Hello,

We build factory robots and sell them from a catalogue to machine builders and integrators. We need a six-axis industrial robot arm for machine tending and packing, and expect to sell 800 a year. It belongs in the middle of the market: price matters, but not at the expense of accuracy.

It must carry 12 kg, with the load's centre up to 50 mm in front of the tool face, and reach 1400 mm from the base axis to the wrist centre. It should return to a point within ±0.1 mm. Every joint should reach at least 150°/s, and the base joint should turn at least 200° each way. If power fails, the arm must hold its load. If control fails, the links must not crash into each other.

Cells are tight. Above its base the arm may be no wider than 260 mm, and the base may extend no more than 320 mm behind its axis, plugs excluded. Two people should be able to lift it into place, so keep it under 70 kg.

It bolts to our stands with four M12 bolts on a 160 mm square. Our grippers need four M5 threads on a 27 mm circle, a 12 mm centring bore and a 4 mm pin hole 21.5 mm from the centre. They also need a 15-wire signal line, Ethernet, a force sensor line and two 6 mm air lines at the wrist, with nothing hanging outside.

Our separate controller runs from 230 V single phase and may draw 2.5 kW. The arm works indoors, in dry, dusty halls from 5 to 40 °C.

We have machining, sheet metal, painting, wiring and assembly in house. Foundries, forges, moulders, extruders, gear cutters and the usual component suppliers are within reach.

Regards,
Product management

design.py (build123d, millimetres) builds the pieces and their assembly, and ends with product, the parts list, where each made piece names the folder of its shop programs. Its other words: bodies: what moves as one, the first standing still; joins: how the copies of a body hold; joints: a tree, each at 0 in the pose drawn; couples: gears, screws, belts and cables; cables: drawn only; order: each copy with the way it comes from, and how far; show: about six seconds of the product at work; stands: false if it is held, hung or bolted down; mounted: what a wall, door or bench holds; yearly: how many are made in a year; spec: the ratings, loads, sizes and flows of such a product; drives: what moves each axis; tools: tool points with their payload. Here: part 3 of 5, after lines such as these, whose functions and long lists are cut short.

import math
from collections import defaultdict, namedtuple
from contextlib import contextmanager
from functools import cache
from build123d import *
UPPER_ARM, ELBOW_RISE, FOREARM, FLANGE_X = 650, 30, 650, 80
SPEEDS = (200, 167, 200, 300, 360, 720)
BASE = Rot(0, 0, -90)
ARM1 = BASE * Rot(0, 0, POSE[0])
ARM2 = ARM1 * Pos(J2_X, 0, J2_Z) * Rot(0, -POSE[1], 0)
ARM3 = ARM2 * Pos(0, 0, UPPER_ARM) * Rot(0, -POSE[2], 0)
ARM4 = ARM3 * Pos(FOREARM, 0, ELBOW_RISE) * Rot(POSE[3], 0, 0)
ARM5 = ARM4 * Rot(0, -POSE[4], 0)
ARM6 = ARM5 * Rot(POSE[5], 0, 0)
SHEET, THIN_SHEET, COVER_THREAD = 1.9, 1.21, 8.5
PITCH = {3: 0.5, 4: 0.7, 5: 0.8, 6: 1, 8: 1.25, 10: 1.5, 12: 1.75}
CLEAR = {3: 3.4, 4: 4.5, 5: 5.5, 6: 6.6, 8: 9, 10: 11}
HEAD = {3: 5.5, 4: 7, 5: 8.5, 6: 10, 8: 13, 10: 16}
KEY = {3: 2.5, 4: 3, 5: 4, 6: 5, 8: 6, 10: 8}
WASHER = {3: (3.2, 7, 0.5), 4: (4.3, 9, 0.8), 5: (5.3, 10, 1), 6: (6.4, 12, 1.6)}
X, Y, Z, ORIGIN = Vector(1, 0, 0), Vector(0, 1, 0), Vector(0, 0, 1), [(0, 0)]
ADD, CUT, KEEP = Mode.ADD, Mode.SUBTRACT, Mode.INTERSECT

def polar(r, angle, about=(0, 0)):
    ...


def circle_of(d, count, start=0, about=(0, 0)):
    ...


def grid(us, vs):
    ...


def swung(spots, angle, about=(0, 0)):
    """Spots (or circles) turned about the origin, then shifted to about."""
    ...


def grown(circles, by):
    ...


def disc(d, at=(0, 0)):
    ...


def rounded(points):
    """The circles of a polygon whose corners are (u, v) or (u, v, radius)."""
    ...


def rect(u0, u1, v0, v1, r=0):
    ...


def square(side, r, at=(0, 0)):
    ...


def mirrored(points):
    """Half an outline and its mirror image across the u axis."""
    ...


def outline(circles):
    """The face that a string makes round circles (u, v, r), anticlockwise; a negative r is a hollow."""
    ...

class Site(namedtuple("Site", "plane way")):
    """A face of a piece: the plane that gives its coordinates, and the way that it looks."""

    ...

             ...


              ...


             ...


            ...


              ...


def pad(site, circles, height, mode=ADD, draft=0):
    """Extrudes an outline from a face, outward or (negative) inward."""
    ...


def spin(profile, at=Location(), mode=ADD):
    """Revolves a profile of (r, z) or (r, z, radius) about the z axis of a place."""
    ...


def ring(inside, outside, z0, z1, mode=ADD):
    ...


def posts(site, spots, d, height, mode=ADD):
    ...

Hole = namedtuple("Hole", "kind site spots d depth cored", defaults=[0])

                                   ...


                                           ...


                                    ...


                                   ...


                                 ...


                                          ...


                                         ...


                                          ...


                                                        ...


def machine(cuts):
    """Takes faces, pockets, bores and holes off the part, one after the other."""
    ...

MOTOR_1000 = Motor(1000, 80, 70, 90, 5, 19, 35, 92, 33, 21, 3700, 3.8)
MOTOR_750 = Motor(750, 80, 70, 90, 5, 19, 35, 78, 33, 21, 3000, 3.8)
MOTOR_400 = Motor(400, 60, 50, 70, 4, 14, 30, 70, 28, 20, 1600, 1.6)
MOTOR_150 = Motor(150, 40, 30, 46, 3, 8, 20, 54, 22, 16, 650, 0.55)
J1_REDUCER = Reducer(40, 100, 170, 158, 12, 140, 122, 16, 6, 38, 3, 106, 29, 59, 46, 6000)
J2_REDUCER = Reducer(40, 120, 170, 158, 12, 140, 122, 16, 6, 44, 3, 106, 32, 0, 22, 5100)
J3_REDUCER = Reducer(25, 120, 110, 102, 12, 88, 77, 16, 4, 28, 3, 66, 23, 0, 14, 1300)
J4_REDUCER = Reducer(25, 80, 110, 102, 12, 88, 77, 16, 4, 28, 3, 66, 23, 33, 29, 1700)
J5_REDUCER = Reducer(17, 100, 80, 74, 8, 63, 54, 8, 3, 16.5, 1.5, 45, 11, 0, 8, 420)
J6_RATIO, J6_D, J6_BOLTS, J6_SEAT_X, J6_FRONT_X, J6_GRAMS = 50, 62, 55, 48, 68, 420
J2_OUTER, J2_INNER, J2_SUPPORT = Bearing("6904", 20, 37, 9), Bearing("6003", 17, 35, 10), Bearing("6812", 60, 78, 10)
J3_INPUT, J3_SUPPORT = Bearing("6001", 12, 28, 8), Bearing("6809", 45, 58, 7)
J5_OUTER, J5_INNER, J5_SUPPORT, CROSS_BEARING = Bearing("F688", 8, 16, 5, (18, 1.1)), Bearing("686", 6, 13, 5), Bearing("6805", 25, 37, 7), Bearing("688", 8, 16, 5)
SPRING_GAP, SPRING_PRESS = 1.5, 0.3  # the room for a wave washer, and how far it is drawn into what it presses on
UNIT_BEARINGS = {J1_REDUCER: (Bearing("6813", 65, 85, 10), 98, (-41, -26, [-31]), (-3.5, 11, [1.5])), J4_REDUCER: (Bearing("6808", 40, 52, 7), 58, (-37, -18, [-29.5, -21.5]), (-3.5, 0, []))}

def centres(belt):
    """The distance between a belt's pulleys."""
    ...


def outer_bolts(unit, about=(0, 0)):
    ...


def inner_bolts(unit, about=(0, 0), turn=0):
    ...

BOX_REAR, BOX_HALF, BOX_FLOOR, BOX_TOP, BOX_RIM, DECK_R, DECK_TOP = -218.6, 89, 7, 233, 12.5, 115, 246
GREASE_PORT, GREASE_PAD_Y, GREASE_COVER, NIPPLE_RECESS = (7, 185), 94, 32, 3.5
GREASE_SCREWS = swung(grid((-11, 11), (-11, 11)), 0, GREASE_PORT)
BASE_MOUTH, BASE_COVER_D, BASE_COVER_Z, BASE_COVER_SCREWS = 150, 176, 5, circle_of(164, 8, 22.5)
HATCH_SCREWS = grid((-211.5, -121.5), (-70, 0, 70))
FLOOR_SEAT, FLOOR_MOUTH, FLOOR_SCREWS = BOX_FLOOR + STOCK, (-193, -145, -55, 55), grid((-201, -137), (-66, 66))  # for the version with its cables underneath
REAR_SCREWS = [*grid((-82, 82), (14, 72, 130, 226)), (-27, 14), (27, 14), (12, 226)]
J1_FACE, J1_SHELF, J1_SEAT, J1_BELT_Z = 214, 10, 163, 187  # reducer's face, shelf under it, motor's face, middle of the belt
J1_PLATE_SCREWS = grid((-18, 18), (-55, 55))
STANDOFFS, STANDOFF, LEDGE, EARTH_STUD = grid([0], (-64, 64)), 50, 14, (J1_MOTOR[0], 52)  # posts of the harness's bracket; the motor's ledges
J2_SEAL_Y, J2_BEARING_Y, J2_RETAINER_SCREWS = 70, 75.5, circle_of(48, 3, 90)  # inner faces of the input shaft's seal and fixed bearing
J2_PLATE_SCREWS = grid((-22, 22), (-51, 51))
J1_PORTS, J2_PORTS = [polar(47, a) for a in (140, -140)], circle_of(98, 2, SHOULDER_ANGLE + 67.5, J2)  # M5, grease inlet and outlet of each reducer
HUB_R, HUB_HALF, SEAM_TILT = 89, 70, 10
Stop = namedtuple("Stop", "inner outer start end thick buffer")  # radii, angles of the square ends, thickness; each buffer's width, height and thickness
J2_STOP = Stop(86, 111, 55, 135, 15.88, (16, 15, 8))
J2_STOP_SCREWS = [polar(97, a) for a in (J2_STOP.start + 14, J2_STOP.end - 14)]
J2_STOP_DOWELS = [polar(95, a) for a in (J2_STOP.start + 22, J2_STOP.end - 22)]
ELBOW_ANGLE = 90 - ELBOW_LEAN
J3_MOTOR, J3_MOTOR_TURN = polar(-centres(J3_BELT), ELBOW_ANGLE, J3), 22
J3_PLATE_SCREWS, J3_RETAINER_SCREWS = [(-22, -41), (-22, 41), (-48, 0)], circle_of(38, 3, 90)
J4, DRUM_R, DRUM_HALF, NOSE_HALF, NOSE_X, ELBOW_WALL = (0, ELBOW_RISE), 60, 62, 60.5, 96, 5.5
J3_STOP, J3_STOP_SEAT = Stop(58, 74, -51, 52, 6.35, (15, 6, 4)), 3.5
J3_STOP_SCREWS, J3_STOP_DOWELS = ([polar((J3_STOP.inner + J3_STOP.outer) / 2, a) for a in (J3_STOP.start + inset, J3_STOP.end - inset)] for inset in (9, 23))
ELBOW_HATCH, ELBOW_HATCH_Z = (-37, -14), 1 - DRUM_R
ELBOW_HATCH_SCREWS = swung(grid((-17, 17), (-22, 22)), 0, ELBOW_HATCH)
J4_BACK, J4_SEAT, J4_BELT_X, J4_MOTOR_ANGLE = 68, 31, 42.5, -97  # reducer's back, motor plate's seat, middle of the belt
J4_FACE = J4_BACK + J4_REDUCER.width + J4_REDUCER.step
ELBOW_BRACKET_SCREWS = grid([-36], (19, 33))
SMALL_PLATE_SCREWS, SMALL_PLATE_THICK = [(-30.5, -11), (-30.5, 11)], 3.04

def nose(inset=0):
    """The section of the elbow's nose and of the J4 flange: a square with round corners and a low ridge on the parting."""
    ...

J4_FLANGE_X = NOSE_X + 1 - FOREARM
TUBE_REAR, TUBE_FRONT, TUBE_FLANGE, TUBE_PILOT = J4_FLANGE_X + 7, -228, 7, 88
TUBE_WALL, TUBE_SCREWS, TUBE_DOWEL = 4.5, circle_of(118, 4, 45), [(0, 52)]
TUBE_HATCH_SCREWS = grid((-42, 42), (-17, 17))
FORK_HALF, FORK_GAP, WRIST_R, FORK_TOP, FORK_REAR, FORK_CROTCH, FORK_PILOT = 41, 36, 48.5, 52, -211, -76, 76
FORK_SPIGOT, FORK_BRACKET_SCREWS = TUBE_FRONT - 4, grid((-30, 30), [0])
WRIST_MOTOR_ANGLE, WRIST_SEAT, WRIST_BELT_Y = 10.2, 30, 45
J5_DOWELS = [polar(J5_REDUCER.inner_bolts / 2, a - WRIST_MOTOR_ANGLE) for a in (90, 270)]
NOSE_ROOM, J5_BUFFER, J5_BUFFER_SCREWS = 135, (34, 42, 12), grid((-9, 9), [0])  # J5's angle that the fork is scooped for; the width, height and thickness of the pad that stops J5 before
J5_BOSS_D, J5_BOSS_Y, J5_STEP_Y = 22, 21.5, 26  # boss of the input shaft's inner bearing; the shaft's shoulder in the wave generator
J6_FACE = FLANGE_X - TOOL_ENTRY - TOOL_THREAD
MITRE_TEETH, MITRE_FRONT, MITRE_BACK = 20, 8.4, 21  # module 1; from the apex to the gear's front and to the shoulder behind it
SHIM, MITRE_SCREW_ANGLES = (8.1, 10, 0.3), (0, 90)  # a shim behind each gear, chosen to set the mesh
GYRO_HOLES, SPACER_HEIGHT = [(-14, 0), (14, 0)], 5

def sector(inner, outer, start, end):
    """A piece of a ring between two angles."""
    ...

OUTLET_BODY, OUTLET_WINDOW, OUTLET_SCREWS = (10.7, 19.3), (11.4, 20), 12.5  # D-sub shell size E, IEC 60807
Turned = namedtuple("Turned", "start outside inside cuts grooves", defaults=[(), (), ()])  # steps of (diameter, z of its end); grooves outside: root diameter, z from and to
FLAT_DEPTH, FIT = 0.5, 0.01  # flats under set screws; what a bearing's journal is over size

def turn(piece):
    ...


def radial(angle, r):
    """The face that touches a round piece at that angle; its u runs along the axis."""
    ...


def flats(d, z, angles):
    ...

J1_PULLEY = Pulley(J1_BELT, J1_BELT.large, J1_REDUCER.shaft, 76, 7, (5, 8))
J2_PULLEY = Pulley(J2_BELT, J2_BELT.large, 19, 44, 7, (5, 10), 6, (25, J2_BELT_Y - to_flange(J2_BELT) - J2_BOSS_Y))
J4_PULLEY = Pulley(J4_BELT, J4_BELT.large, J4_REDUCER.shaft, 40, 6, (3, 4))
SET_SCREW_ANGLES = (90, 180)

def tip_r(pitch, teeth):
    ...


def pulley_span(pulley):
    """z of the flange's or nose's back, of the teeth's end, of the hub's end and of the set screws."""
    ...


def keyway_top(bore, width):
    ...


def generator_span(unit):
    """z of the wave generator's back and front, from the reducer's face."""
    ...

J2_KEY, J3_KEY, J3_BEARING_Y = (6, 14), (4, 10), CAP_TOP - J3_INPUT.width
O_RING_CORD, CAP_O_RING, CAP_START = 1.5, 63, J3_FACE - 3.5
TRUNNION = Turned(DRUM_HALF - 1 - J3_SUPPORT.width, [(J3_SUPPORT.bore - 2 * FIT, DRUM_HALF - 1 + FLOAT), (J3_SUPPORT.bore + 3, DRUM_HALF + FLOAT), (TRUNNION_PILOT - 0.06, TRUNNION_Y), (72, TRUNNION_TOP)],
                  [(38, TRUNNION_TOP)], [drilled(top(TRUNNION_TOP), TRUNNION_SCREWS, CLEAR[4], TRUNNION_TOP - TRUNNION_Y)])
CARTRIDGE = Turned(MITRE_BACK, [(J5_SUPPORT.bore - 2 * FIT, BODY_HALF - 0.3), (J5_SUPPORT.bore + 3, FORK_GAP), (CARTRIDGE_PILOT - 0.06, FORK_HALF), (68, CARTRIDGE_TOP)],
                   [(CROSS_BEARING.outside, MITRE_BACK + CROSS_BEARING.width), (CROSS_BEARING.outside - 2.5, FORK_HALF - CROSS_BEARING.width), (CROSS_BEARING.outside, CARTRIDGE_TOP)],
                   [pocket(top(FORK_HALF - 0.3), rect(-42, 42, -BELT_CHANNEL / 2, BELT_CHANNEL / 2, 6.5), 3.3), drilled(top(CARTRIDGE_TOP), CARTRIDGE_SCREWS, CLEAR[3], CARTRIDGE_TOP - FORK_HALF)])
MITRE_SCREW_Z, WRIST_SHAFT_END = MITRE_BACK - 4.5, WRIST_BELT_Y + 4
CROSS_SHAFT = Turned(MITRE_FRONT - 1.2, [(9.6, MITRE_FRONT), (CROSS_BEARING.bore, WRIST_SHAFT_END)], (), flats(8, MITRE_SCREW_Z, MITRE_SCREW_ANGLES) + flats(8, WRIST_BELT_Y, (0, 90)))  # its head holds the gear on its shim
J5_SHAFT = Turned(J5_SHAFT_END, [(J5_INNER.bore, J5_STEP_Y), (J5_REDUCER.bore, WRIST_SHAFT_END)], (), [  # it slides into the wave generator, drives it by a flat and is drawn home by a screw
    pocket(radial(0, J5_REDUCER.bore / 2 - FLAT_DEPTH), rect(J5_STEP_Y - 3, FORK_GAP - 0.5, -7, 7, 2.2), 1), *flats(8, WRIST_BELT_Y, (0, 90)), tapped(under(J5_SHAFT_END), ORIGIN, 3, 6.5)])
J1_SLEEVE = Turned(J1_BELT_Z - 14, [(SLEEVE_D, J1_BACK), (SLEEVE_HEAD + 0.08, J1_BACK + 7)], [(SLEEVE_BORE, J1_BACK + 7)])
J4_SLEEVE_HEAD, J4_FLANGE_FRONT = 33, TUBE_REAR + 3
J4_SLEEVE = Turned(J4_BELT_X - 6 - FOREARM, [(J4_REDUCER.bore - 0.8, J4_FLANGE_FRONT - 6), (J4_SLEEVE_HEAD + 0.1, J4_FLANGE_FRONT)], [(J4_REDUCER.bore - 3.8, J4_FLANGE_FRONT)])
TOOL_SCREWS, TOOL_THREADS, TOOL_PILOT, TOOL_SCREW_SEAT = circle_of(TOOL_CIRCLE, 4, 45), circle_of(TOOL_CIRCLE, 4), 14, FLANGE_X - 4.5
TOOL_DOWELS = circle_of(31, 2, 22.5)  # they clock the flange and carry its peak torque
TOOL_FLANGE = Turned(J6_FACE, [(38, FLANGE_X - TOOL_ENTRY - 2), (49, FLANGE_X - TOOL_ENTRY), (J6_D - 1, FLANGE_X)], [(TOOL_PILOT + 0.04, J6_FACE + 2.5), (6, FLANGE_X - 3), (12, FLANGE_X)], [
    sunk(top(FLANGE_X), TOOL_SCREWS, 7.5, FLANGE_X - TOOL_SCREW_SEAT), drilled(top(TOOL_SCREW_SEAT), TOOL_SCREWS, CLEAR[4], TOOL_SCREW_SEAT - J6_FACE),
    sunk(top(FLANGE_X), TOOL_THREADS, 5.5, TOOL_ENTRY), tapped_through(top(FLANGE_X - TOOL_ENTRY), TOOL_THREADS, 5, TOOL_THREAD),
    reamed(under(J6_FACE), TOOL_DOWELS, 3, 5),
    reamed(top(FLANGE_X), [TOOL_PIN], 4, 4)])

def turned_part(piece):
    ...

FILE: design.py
def make_trunnion(): return turned_part(TRUNNION)
def make_cartridge(): return turned_part(CARTRIDGE)
def make_cross_shaft(): return turned_part(CROSS_SHAFT)
def make_j5_shaft(): return turned_part(J5_SHAFT)
def make_j1_sleeve(): return turned_part(J1_SLEEVE)
def make_j4_sleeve(): return turned_part(J4_SLEEVE)
def make_tool_flange(): return turned_part(TOOL_FLANGE)


# ================================================================ laser-cut pieces: they lie on z = 0
Plate = namedtuple("Plate", "thick edge holes cuts", defaults=[(), ()])  # edge and holes are outlines


def holes(spots, d):
    return [disc(d, spot) for spot in spots]


def slots(spots, d, travel, angle=0):
    return [swung([(-travel / 2, 0, d / 2), (travel / 2, 0, d / 2)], angle, spot) for spot in spots]


def motor_bolts(motor):
    return circle_of(motor.bolts, 4, 45) if motor.side > 40 else circle_of(motor.bolts, 2, 135)


def motor_plate(motor, thick, edge, fixing, turn_by=0):
    return Plate(thick, edge, [disc(motor.pilot + 0.3), *holes(swung(motor_bolts(motor), turn_by), CLEAR[motor.screw]), *fixing])


J3_PLATE_TURN = ELBOW_ANGLE - J3_MOTOR_TURN
J1_PLATE = motor_plate(MOTOR_1000, 4.76, rounded(mirrored([(40, 42, 6), (32, 65, 6), (-32, 65, 6), (-40, 42, 6)])), slots(J1_PLATE_SCREWS, CLEAR[6], 4))
J2_PLATE = motor_plate(MOTOR_750, 4.76, rounded(mirrored([(42, 42, 8), (30, 58.5, 8), (-30, 58.5, 8), (-42, 42, 8)])), slots(J2_PLATE_SCREWS, CLEAR[5], 4))
J3_PLATE = motor_plate(MOTOR_400, 3.42, [(0, 0, 41), (*J3_PLATE_SCREWS[1], 6), (*J3_PLATE_SCREWS[2], 6), (*J3_PLATE_SCREWS[0], 6)], slots(J3_PLATE_SCREWS, CLEAR[4], 2), J3_PLATE_TURN)
SMALL_PLATE_EDGE = rounded([(20.5, -20.5, 3.5), (20.5, 20.5, 3.5), (-37, 20.5, 3.5), (-37, -17, 3.5), (-20, -17, 3), (-16, -20.5, 3)])
SMALL_PLATE, J4_PLATE = (motor_plate(MOTOR_150, SMALL_PLATE_THICK, SMALL_PLATE_EDGE, slots(SMALL_PLATE_SCREWS, CLEAR[4], 3, along)) for along in (0, 90))  # slots along the belt
J2_RETAINER, J3_RETAINER = (Plate(SHEET, disc(kind.outside + 19), [disc(kind.outside - 4), *holes(spots, CLEAR[3])])  # they hold the fixed bearings' outer rings
                            for kind, spots in ((J2_OUTER, J2_RETAINER_SCREWS), (J3_INPUT, J3_RETAINER_SCREWS)))
BASE_COVER = Plate(SHEET, disc(BASE_COVER_D - 2), holes(BASE_COVER_SCREWS, CLEAR[4]))
BASE_HATCH = Plate(SHEET, rect(BOX_REAR + 0.5, -DECK_R - 1, 1.5 - BOX_HALF, BOX_HALF - 1.5, 5), holes(HATCH_SCREWS, CLEAR[4]))
FLOOR_PLATE = Plate(SHEET, rect(-209, -129, -74, 74, 5), holes(FLOOR_SCREWS, CLEAR[4]))
GREASE_PLATE = Plate(THIN_SHEET, square(GREASE_COVER, 4, GREASE_PORT), holes(GREASE_SCREWS, CLEAR[3]))
ELBOW_PLATE = Plate(SHEET, rect(-22.5, 22.5, -27.5, 27.5, 5), holes(swung(ELBOW_HATCH_SCREWS, 0, [-v for v in ELBOW_HATCH]), CLEAR[4]))
TUBE_PLATE = Plate(SHEET, rect(-48, 48, -23, 23, 5), holes(TUBE_HATCH_SCREWS, CLEAR[4]))

# Brackets whose split rubber bushes grip the harness under J1 and on both sides of J4; the lines go in one by one through a slit, with their plugs on
LARGE_BUSH, SMALL_BUSH = (20, 34), (15, 23)  # the bore, and the hole in the sheet


def bracket(bush, edge, screws, d, slit, at=(0, 0)):
    return Plate(SHEET, edge, [disc(bush[1], at), swung(rect(0, bush[1], -3.5, 3.5), slit, at), *holes(screws, CLEAR[d])])


def lozenge(ends, r):
    return [(*ends[0], 5.5), (0, 0, r), (*ends[1], 5.5), (0, 0, r)]


BASE_BRACKET = bracket(LARGE_BUSH, lozenge(STANDOFFS, 24), STANDOFFS, 4, 0)
ELBOW_BRACKET = bracket(SMALL_BUSH, [(*J4, 16), *[(*spot, 5.5) for spot in ELBOW_BRACKET_SCREWS[::-1]]], ELBOW_BRACKET_SCREWS, 4, 0, J4)
FORK_BRACKET = bracket(SMALL_BUSH, lozenge(FORK_BRACKET_SCREWS, 16), FORK_BRACKET_SCREWS, 3, 90)

# The connector plate and what it carries, in the base's y and z
SUB_PLATE_SCREWS, CLINCH_HOLE = grid((20, 70), (52, 130)), 5.4
POWER_SOCKET, SIGNAL_SOCKET, DATA_SOCKETS, AIR_SOCKETS, D_SUBS = (45, 108), (45, 68), [(50, 149), (-42, 184)], [(30, 31), (60, 31)], [(50, 205), (50, 186)]
SOCKETS = {  # thread, height, and what it is; the insert is 5 smaller than the thread
    "Power socket": (36, 40, "circular power socket, 24 contacts of size 16, 250 V 13 A, keyed"), "Signal socket": (25, 30, "circular signal socket, 37 contacts of size 22, 50 V 3 A, keyed"),
    "Ethernet socket": (16, 35, "circular Ethernet socket, 8 pins, keyed, with cap"), "Sensor socket": (16, 22, "circular socket for a force sensor, 6 pins, keyed"),
    "Air bulkhead": (12, 13, "push-in bulkhead union for 6 mm tube, 1 MPa")}
SOCKET_KEY = (1.2, 3)  # the lug that keeps a socket from turning: height and width
FAN, FAN_SIDE, FAN_THICK, FAN_BOLTS, FAN_COVER_SIZE = (-33, 81), 80, 25, 71.5, (87, 46, 66)  # the cover's width, and its depth below and height above the fan's axis
FAN_SCREWS = grid(*[(-FAN_BOLTS / 2, FAN_BOLTS / 2)] * 2)
SINK_SCREWS = grid((-FAN_BOLTS / 2, FAN_BOLTS / 2), (-23, 23))[:3]  # a fourth would lie under the thermal pad
GROMMET, FAN_BUSH = (FAN[0], FAN[1] + 50), (3.6, 6)
SINK_HEIGHT, SINK_BASE, SINK_RIB, FIN_PITCH = 32, 6, 8.5, 6
D_SUB_SCREWS = [(u + du, v) for u, v in D_SUBS for du in (-OUTLET_SCREWS, OUTLET_SCREWS)]
OUTLET_CUT = rect(-OUTLET_WINDOW[1] / 2, OUTLET_WINDOW[1] / 2, -OUTLET_WINDOW[0] / 2, OUTLET_WINDOW[0] / 2, 1.5)


def keyed_hole(name, spot):
    d, (height, width) = SOCKETS[name][0], SOCKET_KEY
    return [disc(d + 0.3, spot), swung(rect(0, d / 2 + height + 0.3, -width / 2 - 0.15, width / 2 + 0.15, 0.3), 0, spot)]


CONNECTOR_PLATE = Plate(SHEET, rect(1.5 - BOX_HALF, BOX_HALF - 1.5, BOX_FLOOR + 1.5, BOX_TOP - 1, 5), [
    *holes(REAR_SCREWS + swung(SINK_SCREWS, 0, FAN), CLEAR[4]), [(*POWER_SOCKET, 24.5), (*SIGNAL_SOCKET, 18.5)], *holes(AIR_SOCKETS, 12.3), disc(FAN_BUSH[1], GROMMET),
    *keyed_hole("Ethernet socket", DATA_SOCKETS[0]), *keyed_hole("Sensor socket", DATA_SOCKETS[1]), *[swung(OUTLET_CUT, 0, spot) for spot in D_SUBS]],
    [drilled(top(SHEET), SUB_PLATE_SCREWS, CLINCH_HOLE, SHEET), drilled(top(SHEET), D_SUB_SCREWS, CLEAR[3], SHEET)])
SUB_PLATE = Plate(SHEET, rect(14.5, 75.5, 45.5, 136.5, 4), [*holes(SUB_PLATE_SCREWS, CLEAR[4]), *keyed_hole("Power socket", POWER_SOCKET), *keyed_hole("Signal socket", SIGNAL_SOCKET)])
OUTLET_SPOTS = grid((-OUTLET_SCREWS, OUTLET_SCREWS), [0])
D_SUB_MOUNT = Plate(3.04, rect(-16, 16, -8, 8, 2), [OUTLET_CUT], [tapped_through(top(3.04), OUTLET_SPOTS, 3, 3.04)])  # behind each outlet's wall
BLOCK_THICK, GAP_PAD = 9.53, (44, 46, 6.5)  # the pad is squeezed by a fifth, and stays on the J1 motor when its belt is set
HEAT_BLOCK = Plate(BLOCK_THICK, rect(-42, 44, -30, 32, 4), (), [drilled(top(BLOCK_THICK), SINK_SCREWS, CLEAR[4], BLOCK_THICK)])


def stop_ends(stop):
    """The two square ends of a stop, and the middle of the buffer on each; u runs outward and v across the plate."""
    ends = [Site(Plane((0, 0, 0), polar(1, angle), polar(1, angle - 90)), Vector(polar(1, angle + 90 * way))) for way, angle in ((-1, stop.start), (1, stop.end))]
    return ends, (stop.inner + stop.buffer[0] / 2 + 0.5, stop.thick / 2)


J2_STOP_PLATE = Plate(J2_STOP.thick, J2_STOP, (), [  # its top lies on the hub, and is relieved where it passes over the upper arm
    pocket(top(J2_STOP.thick - 1.5), swung(rect(99, 125, -75, 75, 10), 90 + SEAM_TILT), 1.5),
    drilled(top(J2_STOP.thick), J2_STOP_SCREWS, CLEAR[8], J2_STOP.thick), reamed(top(J2_STOP.thick), J2_STOP_DOWELS, 8.02, 11),
    *[tapped(end, [stop_ends(J2_STOP)[1]], 3, 5.5) for end in stop_ends(J2_STOP)[0]]])
J3_STOP_PLATE = Plate(J3_STOP.thick, J3_STOP, (), [
    sunk(top(J3_STOP.thick), J3_STOP_SCREWS, 10, J3_STOP.thick - J3_STOP_SEAT), drilled(top(J3_STOP_SEAT), J3_STOP_SCREWS, CLEAR[5], J3_STOP_SEAT),
    Hole("ream through", top(J3_STOP.thick), J3_STOP_DOWELS, 8.02, J3_STOP.thick)])


def blank(plate):
    """The face that the laser cuts."""
    with BuildSketch() as sketch:
        add(sector(*plate.edge[:4]) if isinstance(plate.edge, Stop) else outline(plate.edge))
        for hole in plate.holes:
            add(outline(hole), mode=CUT)
    return sketch.face()


def plate_part(plate):
    with BuildPart() as part:
        extrude(blank(plate), plate.thick, dir=Z)
        machine(plate.cuts)
    return part.part


def make_j1_motor_plate(): return plate_part(J1_PLATE)
def make_j2_motor_plate(): return plate_part(J2_PLATE)
def make_j3_motor_plate(): return plate_part(J3_PLATE)
def make_small_motor_plate(): return plate_part(SMALL_PLATE)
def make_j4_motor_plate(): return plate_part(J4_PLATE)
def make_j2_retainer(): return plate_part(J2_RETAINER)
def make_j3_retainer(): return plate_part(J3_RETAINER)
def make_base_cover(): return plate_part(BASE_COVER)
def make_base_hatch(): return plate_part(BASE_HATCH)
def make_floor_plate(): return plate_part(FLOOR_PLATE)
def make_grease_plate(): return plate_part(GREASE_PLATE)
def make_elbow_plate(): return plate_part(ELBOW_PLATE)
def make_forearm_plate(): return plate_part(TUBE_PLATE)
def make_base_bracket(): return plate_part(BASE_BRACKET)
def make_elbow_bracket(): return plate_part(ELBOW_BRACKET)
def make_fork_bracket(): return plate_part(FORK_BRACKET)
def make_connector_plate(): return plate_part(CONNECTOR_PLATE)
def make_sub_plate(): return plate_part(SUB_PLATE)
def make_d_sub_mount(): return plate_part(D_SUB_MOUNT)
def make_heat_block(): return plate_part(HEAT_BLOCK)
def make_j2_stop(): return plate_part(J2_STOP_PLATE)
def make_j3_stop(): return plate_part(J3_STOP_PLATE)


J4_FLANGE_BLANK = Plate(12.7, nose(), [disc(J4_SLEEVE_HEAD - 8)])
J4_FLANGE_Z = J4_FLANGE_X - 1.3  # where the blank's underside lies
J4_FLANGE_CUTS = [
    faced(under(J4_FLANGE_X), -62, 62, -62, 62, rise=1.3),
    seat(under(J4_FLANGE_X), (0, 0), J4_REDUCER.inner + 0.03, J4_FACE - FOREARM - J4_FLANGE_X, J4_SLEEVE_HEAD - 8),
    bored(under(J4_FACE - FOREARM), (0, 0), J4_REDUCER.bore, 2, J4_SLEEVE_HEAD - 8),
    faced(top(J4_FLANGE_FRONT), -62, 62, -62, 62, rise=1.4),
    pocket(top(TUBE_REAR), nose(-10), 3, disc(TUBE_PILOT - 0.1)),
    seat(top(J4_FLANGE_FRONT), (0, 0), J4_SLEEVE_HEAD, 6, J4_SLEEVE_HEAD - 8),
    bored(top(J4_FLANGE_FRONT - 6), (0, 0), J4_REDUCER.bore, 1.5, J4_SLEEVE_HEAD - 8),
    drilled(top(J4_FLANGE_FRONT), inner_bolts(J4_REDUCER), CLEAR[4], J4_FLANGE_FRONT + FOREARM - J4_FACE),
    tapped_through(top(TUBE_REAR), TUBE_SCREWS, 6, TUBE_REAR - J4_FLANGE_X),
    Hole("ream through", top(TUBE_REAR), TUBE_DOWEL, 4, TUBE_REAR - J4_FLANGE_X)]


def make_j4_flange():
    with BuildPart() as part:
        extrude(blank(J4_FLANGE_BLANK).moved(Pos(0, 0, J4_FLANGE_Z)), J4_FLANGE_BLANK.thick, dir=Z)
        machine(J4_FLANGE_CUTS)
    return part.part


FAN_COVER_DEPTH, FAN_COVER_BEND, FAN_COVER_RELIEF = SINK_HEIGHT + FAN_THICK - 1, 1.2, 3.5  # inside depth; inner radius; flaps from the corners
GRILLE = slots(grid(range(-28, 29, 7), (-18.5, 18.5)), 4, 29, 90)


def make_fan_cover():
    """Its back lies on z = 0, with the fan's axis at the origin; the flaps point up. The underside stays open for the air."""
    (width, below, above), t, r = FAN_COVER_SIZE, THIN_SHEET, FAN_COVER_BEND
    with BuildPart() as part:
        pad(top(0), rect(t + r - width / 2, width / 2 - t - r, -below, above - t - r), t)
        for site, out, length in ((left(-below), width / 2, below + above - FAN_COVER_RELIEF), (left(-below), -width / 2, below + above - FAN_COVER_RELIEF),
                                  (front(FAN_COVER_RELIEF - width / 2), above, width - 2 * FAN_COVER_RELIEF)):
            s = math.copysign(1, out)
            flap = [(out - s * (t + r + 1), 0), (out, 0, t + r), (out, t + FAN_COVER_DEPTH), (out - s * t, t + FAN_COVER_DEPTH), (out - s * t, t, r), (out - s * (t + r + 1), t)]
            pad(site, rounded(flap), length)
        for hole in GRILLE + holes(FAN_SCREWS, CLEAR[4]):
            pad(top(0), hole, t, CUT)
    return part.part


def sink_section():
    """Fins on a base, with a thick rib under each pair of the fan's screws."""
    half = [(0, SINK_BASE)]
    for a, b in [(FIN_PITCH * k + 2, FIN_PITCH * k + 4) for k in range(5)] + [(FAN_SIDE / 2 - SINK_RIB, FAN_SIDE / 2)]:
        half += [(a, SINK_BASE), (a, SINK_HEIGHT), (b, SINK_HEIGHT), (b, SINK_BASE)]
    half = half[1:-1] + [(FAN_SIDE / 2, 0)]
    return half + [(-u, v) for u, v in half[::-1]]


SINK_CUTS = [tapped(top(SINK_HEIGHT), FAN_SCREWS, 4, 9.5), tapped(under(0), [(u, -v) for u, v in SINK_SCREWS], 4, 10)]


def make_heat_sink():
    with BuildPart() as part:
        pad(left(-FAN_SIDE / 2), rounded(sink_section()), FAN_SIDE)
        machine(SINK_CUTS)
    return part.part


BOARD_SIZE, BOARD_THICK, BOARD_HOLE, BOARD_CORNER, GYRO_PLUG = (36, 26), 1.6, 3.2, 2, (0, 8.5)  # gyro board


def make_gyro_board():
    with BuildPart() as part:
        with BuildSketch():
            RectangleRounded(*BOARD_SIZE, BOARD_CORNER)
            with Locations(*GYRO_HOLES):
                Circle(BOARD_HOLE / 2, mode=CUT)
        extrude(amount=BOARD_THICK)
    return part.part


# ================================================================ bought parts
@cache
def make_ring(inside, outside, thick):
    with BuildPart() as part:
        ring(inside, outside, 0, thick)
    return part.part


def socket_recess(z, across, depth):
    pad(top(z), hexagon(across), -depth, CUT)


@cache
def make_cap_screw(d, length):
    tip, head = min(0.12 * d, 0.6), HEAD[d] / 2
    with BuildPart() as part:
        spin([(0, -length), (d / 2 - tip, -length), (d / 2, tip - length), (d / 2, 0), (head, 0), (head, 0.9 * d), (0.9 * head, d), (0, d)])
        socket_recess(d, KEY[d], 0.55 * d)
    return part.part


@cache
def make_button_screw(d, length):
    tip, head, high = 0.12 * d, 0.95 * d, 0.55 * d
    with BuildPart() as part:
        spin([(0, -length), (d / 2 - tip, -length), (d / 2, tip - length), (d / 2, 0), (head, 0), (head, 0.15 * high), (0.9 * head, 0.4 * high), (0.4 * d, high), (0, high)])
        socket_recess(high, 0.6 * d, 0.3 * d)
    return part.part


def hexagon(across):
    return [(*spot, 0) for spot in circle_of(across / math.cos(math.radians(30)), 6)]


def make_panel_nut(d):
    with BuildPart() as part:
        pad(top(0), hexagon(d + 4), 4)
        ring(0, d, 0, 4, CUT)
    return part.part


@cache
def make_set_screw(d, length):
    with BuildPart() as part:
        spin([(0, -length), (0.38 * d, -length), (d / 2, 0.12 * d - length), (d / 2, 0), (0, 0)])
        socket_recess(0, d / 2, 0.4 * length)
    return part.part


def make_dowel(d, length):
    with BuildPart() as part:
        turn(Turned(0, [(d, length)]))
    return part.part


def make_diamond_pin(pin):
    """Its head leads, from z = 0. It bears on two lands along y, and gives way along x."""
    with BuildPart() as part:
        turn(Turned(0, [(pin.head, pin.head_length), (pin.shank, pin.length)]))
        edge = math.sqrt(pin.head ** 2 - pin.land ** 2) / 2
        for way in (1, -1):
            pad(top(0), rounded(mirrored([(way * pin.across / 2, 0), (way * pin.land / 2, edge), (way * pin.land / 2, pin.shank), (way * pin.shank, pin.shank)])), pin.head_length, CUT)
    return part.part


def make_key(width, length):
    with BuildPart() as part:
        pad(top(0), slots(ORIGIN, width, length - width)[0], width)
    return part.part


def make_o_ring(bore, cord):
    with BuildPart() as part:
        Torus((bore + cord) / 2, cord / 2)
    return part.part


def make_wave_washer(bearing):
    height = SPRING_GAP + SPRING_PRESS  # its three waves are drawn as flats and risers
    with BuildPart() as part:
        ring(bearing.outside - 7, bearing.outside - 0.04, 0, height)
        for k in range(6):
            extrude(sector(2, bearing.outside, 60 * k + 5, 60 * k + 55).moved(Pos(0, 0, 0.5 * (k % 2))), height - 0.5, dir=Z, mode=CUT)
    return part.part


def make_bearing_ring(bearing, outer):
    split = bearing.bore + 0.32 * (bearing.outside - bearing.bore)
    with BuildPart() as part:
        turn(Turned(0, [(bearing.outside if outer else split, bearing.width)], [(split + 0.2 if outer else bearing.bore, bearing.width)]))
        if outer and bearing.flange:
            ring(bearing.outside - 2, bearing.flange[0], 0, bearing.flange[1])
        if bearing in (J2_SUPPORT, J3_SUPPORT):  # the balls, which keep the sliding inner ring in the outer one, are drawn as a ridge
            spin(ball_race(split / 2 + 0.1 * outer, bearing.width / 2), mode=CUT if outer else ADD)
    return part.part


def make_seal(seal):
    """Its open side, which faces the grease, lies on z = 0."""
    r, rim, w = seal.bore / 2, seal.outside / 2, seal.width
    lip = [(r + 0.4, w), (r + 0.4, 2), (r, 1.2), (r + 0.5, 0.4), (r + 1.3, 0.4), (r + 1.3, w - 1.2)] if r else [(0, w), (0, w - 1.2)]
    with BuildPart() as part:
        spin([(rim - 1.2, w - 1.2), (rim - 1.2, 0), (rim - 0.3, 0), (rim, 0.5), (rim, w - 0.5), (rim - 0.3, w), *lip])
    return part.part


BUFFER_FLOOR = 3.5  # under the heads of the J2 and J5 buffers' screws


def make_buffer(stop):
    width, height, thick = stop.buffer
    with BuildPart() as part:
        pad(top(0), rect(-width / 2, width / 2, -height / 2, height / 2), thick)
        fillet(part.edges().group_by(Axis.Z)[-1].filter_by(Axis.Y), thick / 3)
        if stop is J2_STOP:
            machine([sunk(top(thick), ORIGIN, 6.5, thick - BUFFER_FLOOR), drilled(top(BUFFER_FLOOR), ORIGIN, CLEAR[3], BUFFER_FLOOR)])
    return part.part


def make_j5_buffer():
    """Its back lies on z = 0; the wrist's nose meets one of its two round edges."""
    width, height, thick = J5_BUFFER
    with BuildPart() as part:
        pad(front(width / 2), rounded([(-height / 2, 0), (height / 2, 0), (height / 2, thick, 3), (-height / 2, thick, 3)]), -width)
        machine([sunk(top(thick), J5_BUFFER_SCREWS, 8.5, thick - BUFFER_FLOOR), drilled(top(BUFFER_FLOOR), J5_BUFFER_SCREWS, CLEAR[4], BUFFER_FLOOR)])
    return part.part


# A motor's flange lies on z = 0 and its shaft points up
def motor_sockets(motor):
    """Where the plugs of the power and brake cable and of the encoder cable go in: from below, but the J1 encoder's, which hangs close above the floor, from the side."""
    return (0.39 * motor.side, 0.39 * motor.side, -motor.stator - 0.5 * motor.brake), (-0.35 * motor.side, 0.35 * motor.side, -motor.stator - motor.brake - 0.6 * motor.encoder)


def make_stator(motor):
    with BuildPart() as part:
        pad(top(0), square(motor.side, motor.side / 9), -motor.stator)
        posts(top(0), ORIGIN, motor.pilot, 2)
        ring(0, motor.shaft + 0.1, -motor.stator, 2, CUT)
        ring(0, motor.side / 2 + 0.6, 7.8 - motor.stator, -7.8, CUT)
        posts(top(0), motor_bolts(motor), motor.screw, -2.2 * motor.screw, CUT)
    return part.part


def make_rotor(motor):
    rear_end, r = -motor.stator - motor.brake - motor.encoder / 2, motor.shaft / 2
    with BuildPart() as part:
        turn(Turned(rear_end, [(motor.shaft, 8 - motor.stator), (motor.side / 2, -8), (motor.shaft, motor.reach)]))
        for angle in (0, 90):
            pad(radial(angle, r - FLAT_DEPTH), rect(3, motor.reach + 1, -r, r), 1, CUT)
    return part.part


def make_brake(motor):
    with BuildPart() as part:
        ring(motor.shaft + 0.4, motor.side - 2, -motor.stator - motor.brake, -motor.stator)
        u, v, z = motor_sockets(motor)[0]
        pad(top(z), square(0.17 * motor.side, 1, (u, v)), -motor.stator - z)
    return part.part


def make_encoder(motor):
    z = -motor.stator - motor.brake
    with BuildPart() as part:
        turn(Turned(z - motor.encoder, [(0.8 * motor.side, z)]))
        u, v, mouth = motor_sockets(motor)[1]
        if motor is MOTOR_1000:
            pad(rear(u), rect(v - 14, v - 2, mouth, z - 1, 1), -0.25 * motor.side)
        else:
            pad(top(mouth), swung(rect(-0.16 * motor.side, 0.05 * motor.side, -4, 4, 1), 135, (u, v)), z - mouth)
        ring(0, motor.shaft + 0.4, z - motor.encoder / 2 - 1, z, CUT)
    return part.part


# A reducer's circular spline has its face on z = 0, and the rest lies below
O_RINGS = {J2_REDUCER: (140, 109), J3_REDUCER: (90, None)}  # bores of the rings behind and in front, each inside its bolt circle; J3's front ring is on its cap


def race(unit, play):
    """The V of the crossed rollers, as points of a profile from the back to the front."""
    r, z, c = unit.inner / 2 + play, -unit.step - 0.62 * unit.width, 0.008 * unit.outer + 0.6
    return [(r, z - c), (r + c, z), (r, z + c)]


def ball_race(r, z):
    return [(r - 1, z - 2.5), (r + 1.5, z), (r - 1, z + 2.5)]


def unit_cover(unit, front_one, out_to):
    """A hollow unit's rear or front cover, with the outer races of its input bearings; its lip seal isn't drawn"""
    kind, d, *covers = UNIT_BEARINGS[unit]
    (z0, z1, races), z = covers[front_one], -3.5 if front_one else -unit.step - unit.width
    ring(kind.bore + 0.2, d, z0, z1)
    ring(kind.bore + 0.2, out_to, z, z + 3.5)
    for middle in races:
        spin(ball_race(kind.bore / 2 + 0.1, middle), mode=CUT)


def o_ring_groove(bore, z, way):
    ring(bore - 0.4, bore + 3.8, *sorted((z, z + way * 0.78 * O_RING_CORD)), CUT)


def make_flexspline(unit):
    back, cup, outer, inner = -unit.step - unit.width, unit.cup / 2 - 0.2, unit.outer / 2, unit.inner / 2 + 0.1
    with BuildPart() as part:
        spin([(cup - 1, -4), (cup - 1, back), (outer - 0.5, back), (outer, back + 0.5), (outer, -unit.step), (inner, -unit.step), *race(unit, 0.1)[::-1], (inner, back + 2.5), (cup, back + 2.5), (cup, -4)])
        posts(top(back), outer_bolts(unit), CLEAR[unit.screw], unit.width, CUT)
        posts(top(back + unit.grip), outer_bolts(unit), HEAD[unit.screw] + 0.2, unit.width, CUT)
        if unit in O_RINGS:
            o_ring_groove(O_RINGS[unit][0], back, 1)
        if unit.shaft:
            unit_cover(unit, False, unit.cup - 1)
        if unit is J1_REDUCER:
            posts(top(back), J1_PORTS, 4, 16, CUT)
    return part.part


def thread_span(unit):
    """How deep the threads in the circular spline begin and end."""
    return 2 * (unit is J2_REDUCER), round(0.6 * (unit.width + unit.step))

def make_circular_spline(unit):
    back, cup, inner = 2.7 - unit.step - unit.width, unit.cup / 2, unit.inner / 2
    with BuildPart() as part:
        spin([(cup, back), (inner, back), *race(unit, 0), (inner, -0.5), (inner - 0.5, 0), (cup + 0.5, 0), (cup, -0.5)])
        if unit.shaft:
            unit_cover(unit, True, unit.cup + 2)
        for d, depth in zip((CLEAR[unit.screw], unit.screw), thread_span(unit)):
            if depth:
                posts(top(0), inner_bolts(unit), d, -depth, CUT)
        if unit is J5_REDUCER:
            posts(top(0), swung(J5_DOWELS, WRIST_MOTOR_ANGLE), 3, -5, CUT)
        if O_RINGS.get(unit, (0, None))[1]:
            o_ring_groove(O_RINGS[unit][1], 0, -1)
    return part.part


HOLLOW_PULLEYS = {J1_REDUCER: (J1_PULLEY, J1_FACE - J1_BELT_Z, -1), J4_REDUCER: (J4_PULLEY, J4_BELT_X - J4_FACE, 1)}  # the pulley, its z, and the way of its hub


def make_wave_generator(unit):
    (back, ahead), d = generator_span(unit), unit.cup - 2.5
    with BuildPart() as part:
        ring(unit.bore, d, back, ahead)
        if unit.shaft:
            pulley, z, way = HOLLOW_PULLEYS[unit]
            end, _, shoulder, screw_z = (z + way * v for v in pulley_span(pulley))
            kind, _, *covers = UNIT_BEARINGS[unit]
            ring(unit.bore, kind.bore, min(shoulder, 1 - unit.step - unit.width), max(shoulder, -0.5))
            for middle in covers[0][2] + covers[1][2]:
                spin(ball_race(kind.bore / 2, middle))
            ring(unit.bore, unit.shaft, *sorted((end, shoulder)))
            machine(flats(unit.shaft, screw_z, SET_SCREW_ANGLES if way > 0 else (0, 90)))
        elif unit is J5_REDUCER:
            nose_end, shoulder = J5_BOSS_Y - FORK_GAP, J5_STEP_Y - FORK_GAP  # its hub stands between the two bearings' inner rings
            ring(unit.bore - 1, unit.bore + 6, nose_end + 1, -1)
            ring(J5_INNER.bore + 0.02, unit.bore + 0.2, nose_end, shoulder)
            ring(unit.bore - 1, unit.bore + 2.4, -1, -0.1)
            with BuildPart(mode=CUT):
                posts(top(shoulder), ORIGIN, unit.bore + 0.02, -shoulder)
                pad(top(shoulder), rect(unit.bore / 2 - FLAT_DEPTH + 0.01, unit.bore, -unit.bore, unit.bore), -shoulder - 1, CUT)
        else:
            width = (J2_KEY if unit is J2_REDUCER else J3_KEY)[0]
            pad(top(back), rect(0, keyway_top(unit.bore, width), -width / 2, width / 2), ahead - back, CUT)
    return part.part


# The cup-type J6 unit; z is the wrist's x
def make_j6_housing():
    with BuildPart() as part:
        spin([(5.05, MITRE_BACK + 1), (12, MITRE_BACK + 1), (12, J6_SEAT_X - 4.5), (22, J6_SEAT_X - 4.5), (22, J6_SEAT_X), (J6_D / 2 - 0.5, J6_SEAT_X), (J6_D / 2, J6_SEAT_X + 0.5), (J6_D / 2, J6_FRONT_X),
              (20.1, J6_FRONT_X), (20.1, 63.5), (21.6, 62), (20.1, 60.5), (20.1, J6_SEAT_X - 2.2), (5.05, J6_SEAT_X - 2.2)])
        posts(top(J6_SEAT_X), circle_of(J6_BOLTS, 6, 30), CLEAR[3], J6_FRONT_X - J6_SEAT_X, CUT)
    return part.part


def make_j6_flexspline():
    with BuildPart() as part:
        spin([(19.2, J6_SEAT_X - 2), (20, J6_SEAT_X - 2), (20, 60.5), (21.5, 62), (20, 63.5), (20, J6_FACE), (TOOL_PILOT / 2, J6_FACE), (TOOL_PILOT / 2, J6_FACE + 2), (0, J6_FACE + 2), (0, 56), (19.2, 56)])
        posts(top(J6_FACE), TOOL_SCREWS, 4, -8.5, CUT)
        posts(top(J6_FACE), TOOL_DOWELS, 3.02, -4, CUT)  # ordered as a slip fit for the tool flange's dowels
    return part.part


def make_j6_generator():
    with BuildPart() as part:
        turn(Turned(9, [(8, MITRE_BACK), (10, J6_SEAT_X - 2), (38.3, 54)]))
        machine(flats(8, MITRE_SCREW_Z, MITRE_SCREW_ANGLES))
    return part.part


def make_mitre_gear():
    """Module 1, its apex at the origin and its hub along z. A tooth stands toward +x."""
    cone, face_width = MITRE_TEETH / math.sqrt(2), 4.5

    def on_cone(height, across, scale_by):
        return Vector((cone + height) / math.sqrt(2), across, (cone - height) / math.sqrt(2)) * scale_by

    flank, inner = [(-1.5, 0.92), (-0.6, 0.88), (0, 0.72), (0.5, 0.52), (1, 0.26)], 1 - face_width / cone
    tooth = Solid.make_loft([Wire.make_polygon([on_cone(h, a, k) for h, a in flank + [(h, -a) for h, a in flank[::-1]]]) for k in (inner, 0.995)], ruled=True)
    toe, heel = on_cone(-1.25, 0, inner - 0.005), on_cone(-1.25, 0, 1)
    with BuildPart() as part:
        spin([(4.01, MITRE_FRONT), (toe.X - 1, MITRE_FRONT), (toe.X, toe.Z), (heel.X, heel.Z), (8, heel.Z + heel.X - 8), (8, MITRE_BACK - 1), (5.2, MITRE_BACK - 1), (5.2, MITRE_BACK - SHIM[2]), (4.01, MITRE_BACK - SHIM[2])])
        with PolarLocations(0, MITRE_TEETH):
            add(tooth)
        for angle in MITRE_SCREW_ANGLES:
            posts(radial(angle, 3), [(MITRE_SCREW_Z, 0)], 4, 6, CUT)
    return part.part


BELT_BACK = {5: 1.5, 3: 1.1}


def make_belt(belt):
    """Its small pulley is at the origin and its large one along x. The teeth are left off"""
    wheels = [(0, 0, tip_r(belt.pitch, belt.small)), (centres(belt), 0, tip_r(belt.pitch, belt.large))]
    with BuildPart() as part:
        pad(top(-belt.width / 2), grown(wheels, BELT_BACK[belt.pitch]), belt.width)
        pad(top(-belt.width / 2), grown(wheels, 0.01), belt.width, CUT)
    return part.part


# Panel parts: the panel's outside is z = 0
SOCKET_DEPTH = 10


def make_round_socket(name):
    thread, height, what = SOCKETS[name]
    with BuildPart() as part:
        turn(Turned(-SOCKET_DEPTH, [(thread, 0), (thread + 5, 3), (thread + 1, height)]))
        ring(0, thread - 5, height - 8, height, CUT)
        if "keyed" in what:
            pad(top(0), rect(0, thread / 2 + SOCKET_KEY[0], -SOCKET_KEY[1] / 2, SOCKET_KEY[1] / 2), 0.2 - SHEET)
    return part.part


def make_grommet(bore, hole):
    with BuildPart() as part:
        ring(bore, hole + 0.6 * (hole - bore), -SHEET - 1.2, 1.2)
        ring(hole, 2 * hole, -SHEET, 0, CUT)
    return part.part


def make_outlet(height):
    """A socket on a flange of D-sub shell size E, with its dust cap."""
    with BuildPart() as part:
        pad(top(0), rect(-15.4, 15.4, -6.25, 6.25, 1.5), 1)
        pad(top(0), rect(-OUTLET_BODY[1] / 2, OUTLET_BODY[1] / 2, -OUTLET_BODY[0] / 2, OUTLET_BODY[0] / 2, 2.5), -6)
        pad(top(1), rounded([(-9.3, 5.5, 2), (9.3, 5.5, 2), (8, -5.5, 2), (-8, -5.5, 2)]), height)
        posts(top(0), OUTLET_SPOTS, 3.1, 1, CUT)
    return part.part


def make_jack_post():
    with BuildPart() as part:
        pad(top(0), hexagon(5), 5)
        turn(Turned(-6, [(3, 0)]))
        ring(0, 2.8, 1, 5, CUT)
    return part.part


AIR_STEM, BARB = 9.5, (11, 4.5)  # the outer fitting's thread; how far the inner one's barb reaches, and how far it lies from its seat


def make_air_elbow():
    with BuildPart() as part:
        posts(top(0), ORIGIN, 6, -AIR_STEM)
        pad(top(0), hexagon(8), 3)
        spin([(0, 3), (4.5, 3), (4.5, 14.5, 3), (0, 14.5)])
        spin([(0, 0), (4.2, 0), (4.2, 4), (5.3, 5), (5.3, 19), (4.4, 19), (4.4, 20.5), (5.3, 20.5), (5.3, 22), (3, 22), (3, 8), (0, 8)], front(0).at((0, 10)))
        posts(front(0), [(0, 10)], 3, 8, CUT)
        ring(0, 3, -AIR_STEM, 11.5, CUT)
    return part.part


def make_air_barb():
    with BuildPart() as part:
        posts(top(0), ORIGIN, 8, 7.5)
        posts(front(0), [(0, BARB[1])], 4.4, BARB[0])
        posts(front(0), [(0, BARB[1] + 0.5)], 2.4, BARB[0], CUT)
        ring(0, 6, 0, 6.5, CUT)
    return part.part


def make_earth_lug():
    with BuildPart() as part:
        pad(top(0), [(0, 0, 4), (9, 0, 2)], 0.8)
        posts(front(7), [(0, 2.1)], 4.2, 8)
        ring(0, WASHER[4][0], 0, 0.8, CUT)
    return part.part


def make_clinch_nut():
    with BuildPart() as part:
        ring(4, 7.9, 0, 2)
        ring(4, CLINCH_HOLE, -0.9, 0)
    return part.part


def make_standoff():
    with BuildPart() as part:
        pad(top(0), hexagon(7), STANDOFF)
        turn(Turned(-6, [(4, 0)]))
        ring(0, 4, STANDOFF - 9, STANDOFF, CUT)
    return part.part


def make_grease_nipple():
    with BuildPart() as part:
        pad(top(0), hexagon(8), 3)
        turn(Turned(-14, [(4, -7), (6, 0)]))
        ring(0, 2, -14, 3, CUT)
    return part.part


def make_grease_elbow():
    with BuildPart() as part:
        turn(Turned(-5, [(5, 0), (8, 6.5)]))
        posts(front(0), [(0, 4)], 3.5, 10)
        posts(front(0), [(0, 4)], 2, 10, CUT)
        ring(0, 2.4, -5, 5, CUT)
    return part.part


def make_lamp():
    with BuildPart() as part:
        spin([(0, -16), (6, -16), (6, 0), (7.5, 0), (7.5, 2), (6.5, 2), (6.5, 9.5, 6), (0, 9.5)])
    return part.part


def make_fan():
    with BuildPart() as part:
        pad(top(0), square(FAN_SIDE, 4), FAN_THICK)
        ring(34, FAN_SIDE - 3, 0, FAN_THICK, CUT)
        posts(top(0), FAN_SCREWS, CLEAR[4], FAN_THICK, CUT)
        with Locations(*[Rot(0, 0, 360 * k / 7) * Pos(27.3, 0, FAN_THICK / 2) * Rot(40, 0, 0) for k in range(7)]):
            Box(23, 15, 1)
    return part.part


SHOULDER_CLAMP, HARNESS_CLAMP, LEAD_CLAMP, CLAMP_WALL = (20, 21), (18, 18), (7, 10), 1.5  # the bore, and how far it lies from the screw


def make_cable_clamp(bore, reach):
    """The screw stands at the origin; the cable runs along x, beside it toward +y."""
    rise = bore / 2 + CLAMP_WALL
    with BuildPart() as part:
        pad(front(-5), disc(2 * rise, (reach, rise + 0.1)), 10)
        pad(top(0), rect(-5, 5, -4.5, reach - 1, 1), 2 * CLAMP_WALL)
        pad(front(-5), disc(bore, (reach, rise + 0.1)), 10, CUT)
        posts(top(0), ORIGIN, CLEAR[4], 2 * CLAMP_WALL, CUT)
    return part.part


def make_thermal_pad():
    with BuildPart() as part:
        pad(top(0), rect(-1, GAP_PAD[0] - 1, -16, GAP_PAD[1] - 16), GAP_PAD[2])
    return part.part


# ================================================================ the list of pieces
PIECES = {}
WHITE, CAST_ALLOY, ALLOY, PLATE_STEEL, SHEET_STEEL = "#f4f4f2 paint", "aluminium A356", "aluminium 6061-T6", "mild steel S235", "steel DC01"


def made(material, finish, *names):
    PIECES.update({name: {"folder": name.lower().replace(" ", "_").replace("-", "_"), "material": material, "finish": finish} for name in names})


def bought(name, what, material, finish, grams, *threads):
    PIECES[name] = {"bought": what, "material": material, "finish": finish, "grams": round(grams, 2), **({"threads": list(threads)} if threads else {})}
    return name


def standard(name, what, **more):
    PIECES[name] = {"bought": what, **more}
    return name


def thread(site, spot, d, depth, pitch=None, male=False):
    return {"male": male, "d": d, "pitch": pitch or PITCH[d], "from": list(site.point(spot)), "to": list(site.point(spot, -depth))}


made(CAST_ALLOY, WHITE, "Base", "Shoulder", "Side arm", "Hub", "Upper arm", "Elbow", "Forearm", "Wrist fork")
made(CAST_ALLOY, "#1c2a9c paint", "Wrist body")
made("ABS", "#f4f4f2 plastic", "Shoulder cover", "Centre cover", "Left elbow cover", "Right elbow cover", "Tail cover", "Wrist cover")
made(ALLOY, "aluminium", "Large motor pulley", "J1 pulley", "J2 pulley", "J3 motor pulley", "J3 pulley", "J4 pulley", "Small pulley", "J3 cap", "J1 sleeve", "Heat block", "D-sub mount")
made("acetal (POM)", "white plastic", "J4 sleeve")
made("aluminium 6063-T6", "aluminium", "Heat sink")
made("steel C45", "steel", "J2 shaft", "J3 shaft", "J5 shaft", "Cross shaft", "Trunnion", "Cartridge")
made("steel C45", "nickel", "Tool flange")
made(PLATE_STEEL, "zinc steel", "J1 motor plate", "J2 motor plate", "J3 motor plate", "J4 motor plate", "Small motor plate", "J2 stop", "J3 stop")
made(PLATE_STEEL, WHITE, "J4 flange")
made(SHEET_STEEL, WHITE, "Base cover", "Base hatch", "Floor plate", "Grease plate", "Elbow plate", "Forearm plate", "Connector plate", "Sub-plate", "Fan cover")
made(SHEET_STEEL, "zinc steel", "Base bracket", "Elbow bracket", "Fork bracket", "J2 retainer", "J3 retainer")
made("FR4", "green", "Gyro board")

# ================================================================ assembly, from the base out
AT, BODIES, JOINTS, JOINS, COUPLES, DRIVES, BENCH = defaultdict(list), defaultdict(list), [], [], [], [], [[]]
FRAME = {"base": BASE, "arm 1": ARM1, "arm 2": ARM2, "arm 3": ARM3, "arm 4": ARM4, "arm 5": ARM5, "arm 6": ARM6}
AXES, HERE, OVER = (Z, -Y, -Y, X, -Y, X), Location(), Rot(0, 180, 0)
# N m, continuous and peak: what motor and gearing give or, if that is less, the reducer's permissible average and repeated peak torque. The reducers' 10,000 h ratings
TORQUES = ((340, 730), (370, 800), (140, 217), (40, 120), (27, 37), (15, 34))
MOTORS = {}  # each joint's link, motor and place


def turned(at, way):
    return (at * Pos(way)).position - at.position


def hinge(name, on, moves, at, axis, **more):
    FRAME.setdefault(moves, FRAME[on])
    JOINTS.append({"name": name, "type": "hinge", "on": on, "moves": moves, "at": list((FRAME[on] * at).position), "axis": list(turned(FRAME[on], axis)), **more})


def place(name, body, *places):
    """Adds copies of a piece to a body, at places on its link."""
    first = len(AT[name])
    AT[name] += [FRAME[body] * at for at in places]
    copies = [f"{name}-{k + 1}" for k in range(first, len(AT[name]))]
    BODIES[body] += copies
    return copies


def way_in(at, path):
    """The moves run outward from the place."""
    moves = [turned(at, move) for move in path]
    return {"path": [list(move) for move in moves]} if len(moves) > 1 else {"from": list(moves[0].normalized()), "travel": round(moves[0].length, 1)}


def step(copies, way=Z, travel=40, then=()):
    """The next step at the bench; the way that the copies come from is given in the first one's own axes."""
    name, number = copies[0].rsplit("-", 1)
    BENCH[-1].append({"put": copies, **(way_in(AT[name][int(number) - 1], [way * travel, *then]) if BENCH[-1] else {})})
    return copies


def fit(name, body, *places, **way):
    return step(place(name, body, *places), **way)


@contextmanager
def group(name, at, *path):
    """What is built aside, and then comes in as one."""
    BENCH.append([])
    yield
    steps = BENCH.pop()
    BENCH[-1] += [{"group": name, "steps": steps}, {"put": ["@" + name], **way_in(at, path)}]


def screws(body, site, spots, d, length, washers=False, button=False, on=HERE, in_pockets=False, then=()):
    if washers:
        fit(standard(f"Washer M{d}", f"ISO7089 M{d}"), body, *[on * site.at(spot) for spot in spots], travel=8)
    name = standard(f"{'Button' if button else 'Cap'} screw M{d}x{length}", f"{'ISO7380' if button else 'ISO4762'} M{d}x{length}", finish="zinc steel")
    for some in ([spot] for spot in spots) if in_pockets else [spots]:  # a screw in a corner pocket comes in from the side
        fit(name, body, *[on * site.at(spot, WASHER[d][2] if washers else 0) for spot in some], travel=length + 1, then=[Vector(some[0])] if in_pockets else then)


def set_screw(body, on, angle, r, z, d, length, then=()):
    """Its tip stands at the radius r. Like the reducers' and motors' screws, it is set with thread locker."""
    fit(standard(f"Set screw M{d}x{length}", f"ISO4026 M{d}x{length}"), body, on * radial(angle, r + length).at((z, 0)), travel=length + 7, then=then)


def dowels(body, site, spots, d, length, depth, into):
    pins = fit(standard(f"Dowel {d}x{length}", f"ISO2338 {d}x{length}"), body, *[site.at(spot, -depth) for spot in spots], travel=length + 2)
    JOINS.extend([pin, into, "press"] for pin in pins)


def bearing(kind, outer, outer_at, inner, inner_at, way=Z):
    """Each has a rubber seal on both sides."""
    listed = kind.bore <= 25 and kind not in (J2_OUTER, J5_OUTER)
    what = f"BEARING {kind.name}" if listed else f"ball bearing {kind.name}, {kind.bore} x {kind.outside} x {kind.width}" + ", flanged" * bool(kind.flange)
    names = [standard(f"Bearing {kind.name} {ring_name} ring", what, **({} if listed else {"material": "bearing steel 100Cr6", "finish": "steel"})) for ring_name in ("outer", "inner")]
    return step(place(names[0], outer, outer_at) + place(names[1], inner, inner_at), way, kind.width + 12)


def seal(size, body, at, into, way):
    name, what = (f"Oil seal {size.bore}", "radial shaft seal DIN 3760 A {} x {} x {}") if size.bore else (f"End cap {size.outside}", "rubber-covered end cap VK {1} x {2}")
    JOINS.append([*fit(bought(name, what.format(*size), "rubber NBR", "black rubber", size.outside * size.width / 40), body, at, way=way), into, "press"])


def grease_plugs(body, site, spots):
    """An outlet's plug is taken out while grease is pumped in."""
    screws(body, site, spots, 5, 6, button=True)


def reducer_part(joint, unit, part, body, at):
    what = f"strain wave reducer, hat type with crossed-roller bearing, size {unit.size}, {unit.ratio}:1"
    what += ", hollow shaft, sealed, with input bearings" if unit.shaft else ""
    start, end = thread_span(unit)
    threads = [thread(top(-start), spot, unit.screw, end - start) for spot in inner_bolts(unit)] * (part == "circular spline")
    share = {"flexspline": 0.45, "circular spline": 0.36, "wave generator": 0.19}[part]
    return place(bought(f"{joint} {part}", what, "alloy steel 42CrMo4", "blackened steel" if part == "flexspline" else "steel", share * unit.grams, *threads), body, at)


def reducer(joint, unit, flex, flex_at, circular, circular_at, generator_at=None):
    """Goes in with its flexspline first; a hollow one brings its pulley along. The wave generators of J2 and J3 follow on their shafts."""
    with group(f"{joint} reducer", FRAME[flex] * flex_at, Z * 80):
        parts = step(reducer_part(joint, unit, "flexspline", flex, flex_at) + reducer_part(joint, unit, "circular spline", circular, circular_at)
                     + (reducer_part(joint, unit, "wave generator", f"{joint} input", generator_at) if generator_at else []))
        if unit.shaft:
            kind, z, way = HOLLOW_PULLEYS[unit]
            pulley(f"{joint} pulley", kind, f"{joint} input", generator_at * Pos(0, 0, z) * (HERE if way > 0 else OVER), -Z)
    screws(flex, top(unit.grip - unit.step - unit.width), outer_bolts(unit), unit.screw, {J1_REDUCER: 40, J2_REDUCER: 45, J3_REDUCER: 30, J4_REDUCER: 30, J5_REDUCER: 16}[unit], on=flex_at)
    ratio, output = (unit.ratio + 1, parts[1]) if unit is J4_REDUCER else (-unit.ratio, parts[0])
    COUPLES.append({"follows": f"{joint} input", "drive": joint, "ratio": ratio, "between": [f"{joint} wave generator-1", output], "unit": True})


BRASS_PAD = (0, 3.9, 1.5)


def pulley(name, kind, body, at, way, then=()):
    copy, = fit(name, body, at, way=way)
    for angle in SET_SCREW_ANGLES:
        r, z = kind.bore / 2 - FLAT_DEPTH, pulley_span(kind)[3]
        if kind is J2_PULLEY and angle == 90:  # this screw presses a brass pad on the round of the shaft
            fit(bought("Brass pad", "brass pad for an M5 set screw", "brass C360", "brass", 0.2), body, at * radial(angle, kind.bore / 2).at((z, 0)), travel=16)
            r = kind.bore / 2 + BRASS_PAD[2]
        set_screw(body, at, angle, r, z, *kind.screw, then)
    return copy


def motor(joint, link, kind, at, plate, plate_at, thick, wheel, wheel_kind, belt_z, path, hub_out=False):
    """Motor, plate and pulley, built aside and brought in."""
    family = "Wrist motor" if kind is MOTOR_150 else f"{joint} motor"
    what, rotor = f"AC servo motor 200 V {kind.watts} W, 3000 rpm (6500 at most), tapped flange, with 24 V brake of {kind.holds} N m and battery-less multi-turn absolute encoder", f"{joint} motor"
    hinge(rotor, link, rotor, at, AXES[int(joint[1]) - 1] if joint != "J6" else -Y)
    threads = [thread(top(0), spot, kind.screw, 2.2 * kind.screw) for spot in motor_bolts(kind)]
    with group(f"{joint} motor unit", FRAME[link] * at, *path):
        parts = step(place(bought(f"{family} stator", what, "steel C45", "black paint", 0.52 * kind.grams, *threads), link, at)
                     + place(bought(f"{family} rotor", what, "steel C45", "steel", 0.22 * kind.grams), rotor, at)
                     + place(bought(f"{family} brake", what, "steel C45", "dark grey paint", 0.21 * kind.grams), link, at)
                     + place(bought(f"{family} encoder", what, "PBT-GF30", "black plastic", 0.05 * kind.grams), link, at))
        fit(plate, link, plate_at)
        screws(link, top(thick), motor_bolts(kind), kind.screw, 2 * kind.screw + 2, on=at)
        copy = pulley(wheel, wheel_kind, rotor, at * Pos(0, 0, belt_z) * (Rot(0, 0, -90) if hub_out else OVER), Z if hub_out else -Z)
    k = int(joint[1]) - 1
    DRIVES.append({"joint": joint, "by": parts[:2], "rated": TORQUES[k][0], "peak": TORQUES[k][1], "speed": SPEEDS[k], "brake": True, **({"with": "J5"} if joint == "J6" else {})})
    MOTORS[joint] = link, kind, at
    return copy


def belt(joint, link, kind, at, small, large, driven=None):
    name = bought(f"Belt {kind.length}", f"timing belt HTD {kind.length}-{kind.pitch}M-{kind.width}", "rubber CR", "black rubber", kind.length * kind.width * kind.pitch / 1300)
    copy, = place(name, link, at)
    BENCH[-1].append({"put": [copy], "in_place": "wound"})  # it is slipped over the pulleys while the motor is loose, and tensioned by sliding the motor
    COUPLES.append({"follows": f"{joint} motor", "drive": driven or f"{joint} input", "between": [small, large], "belt": copy})
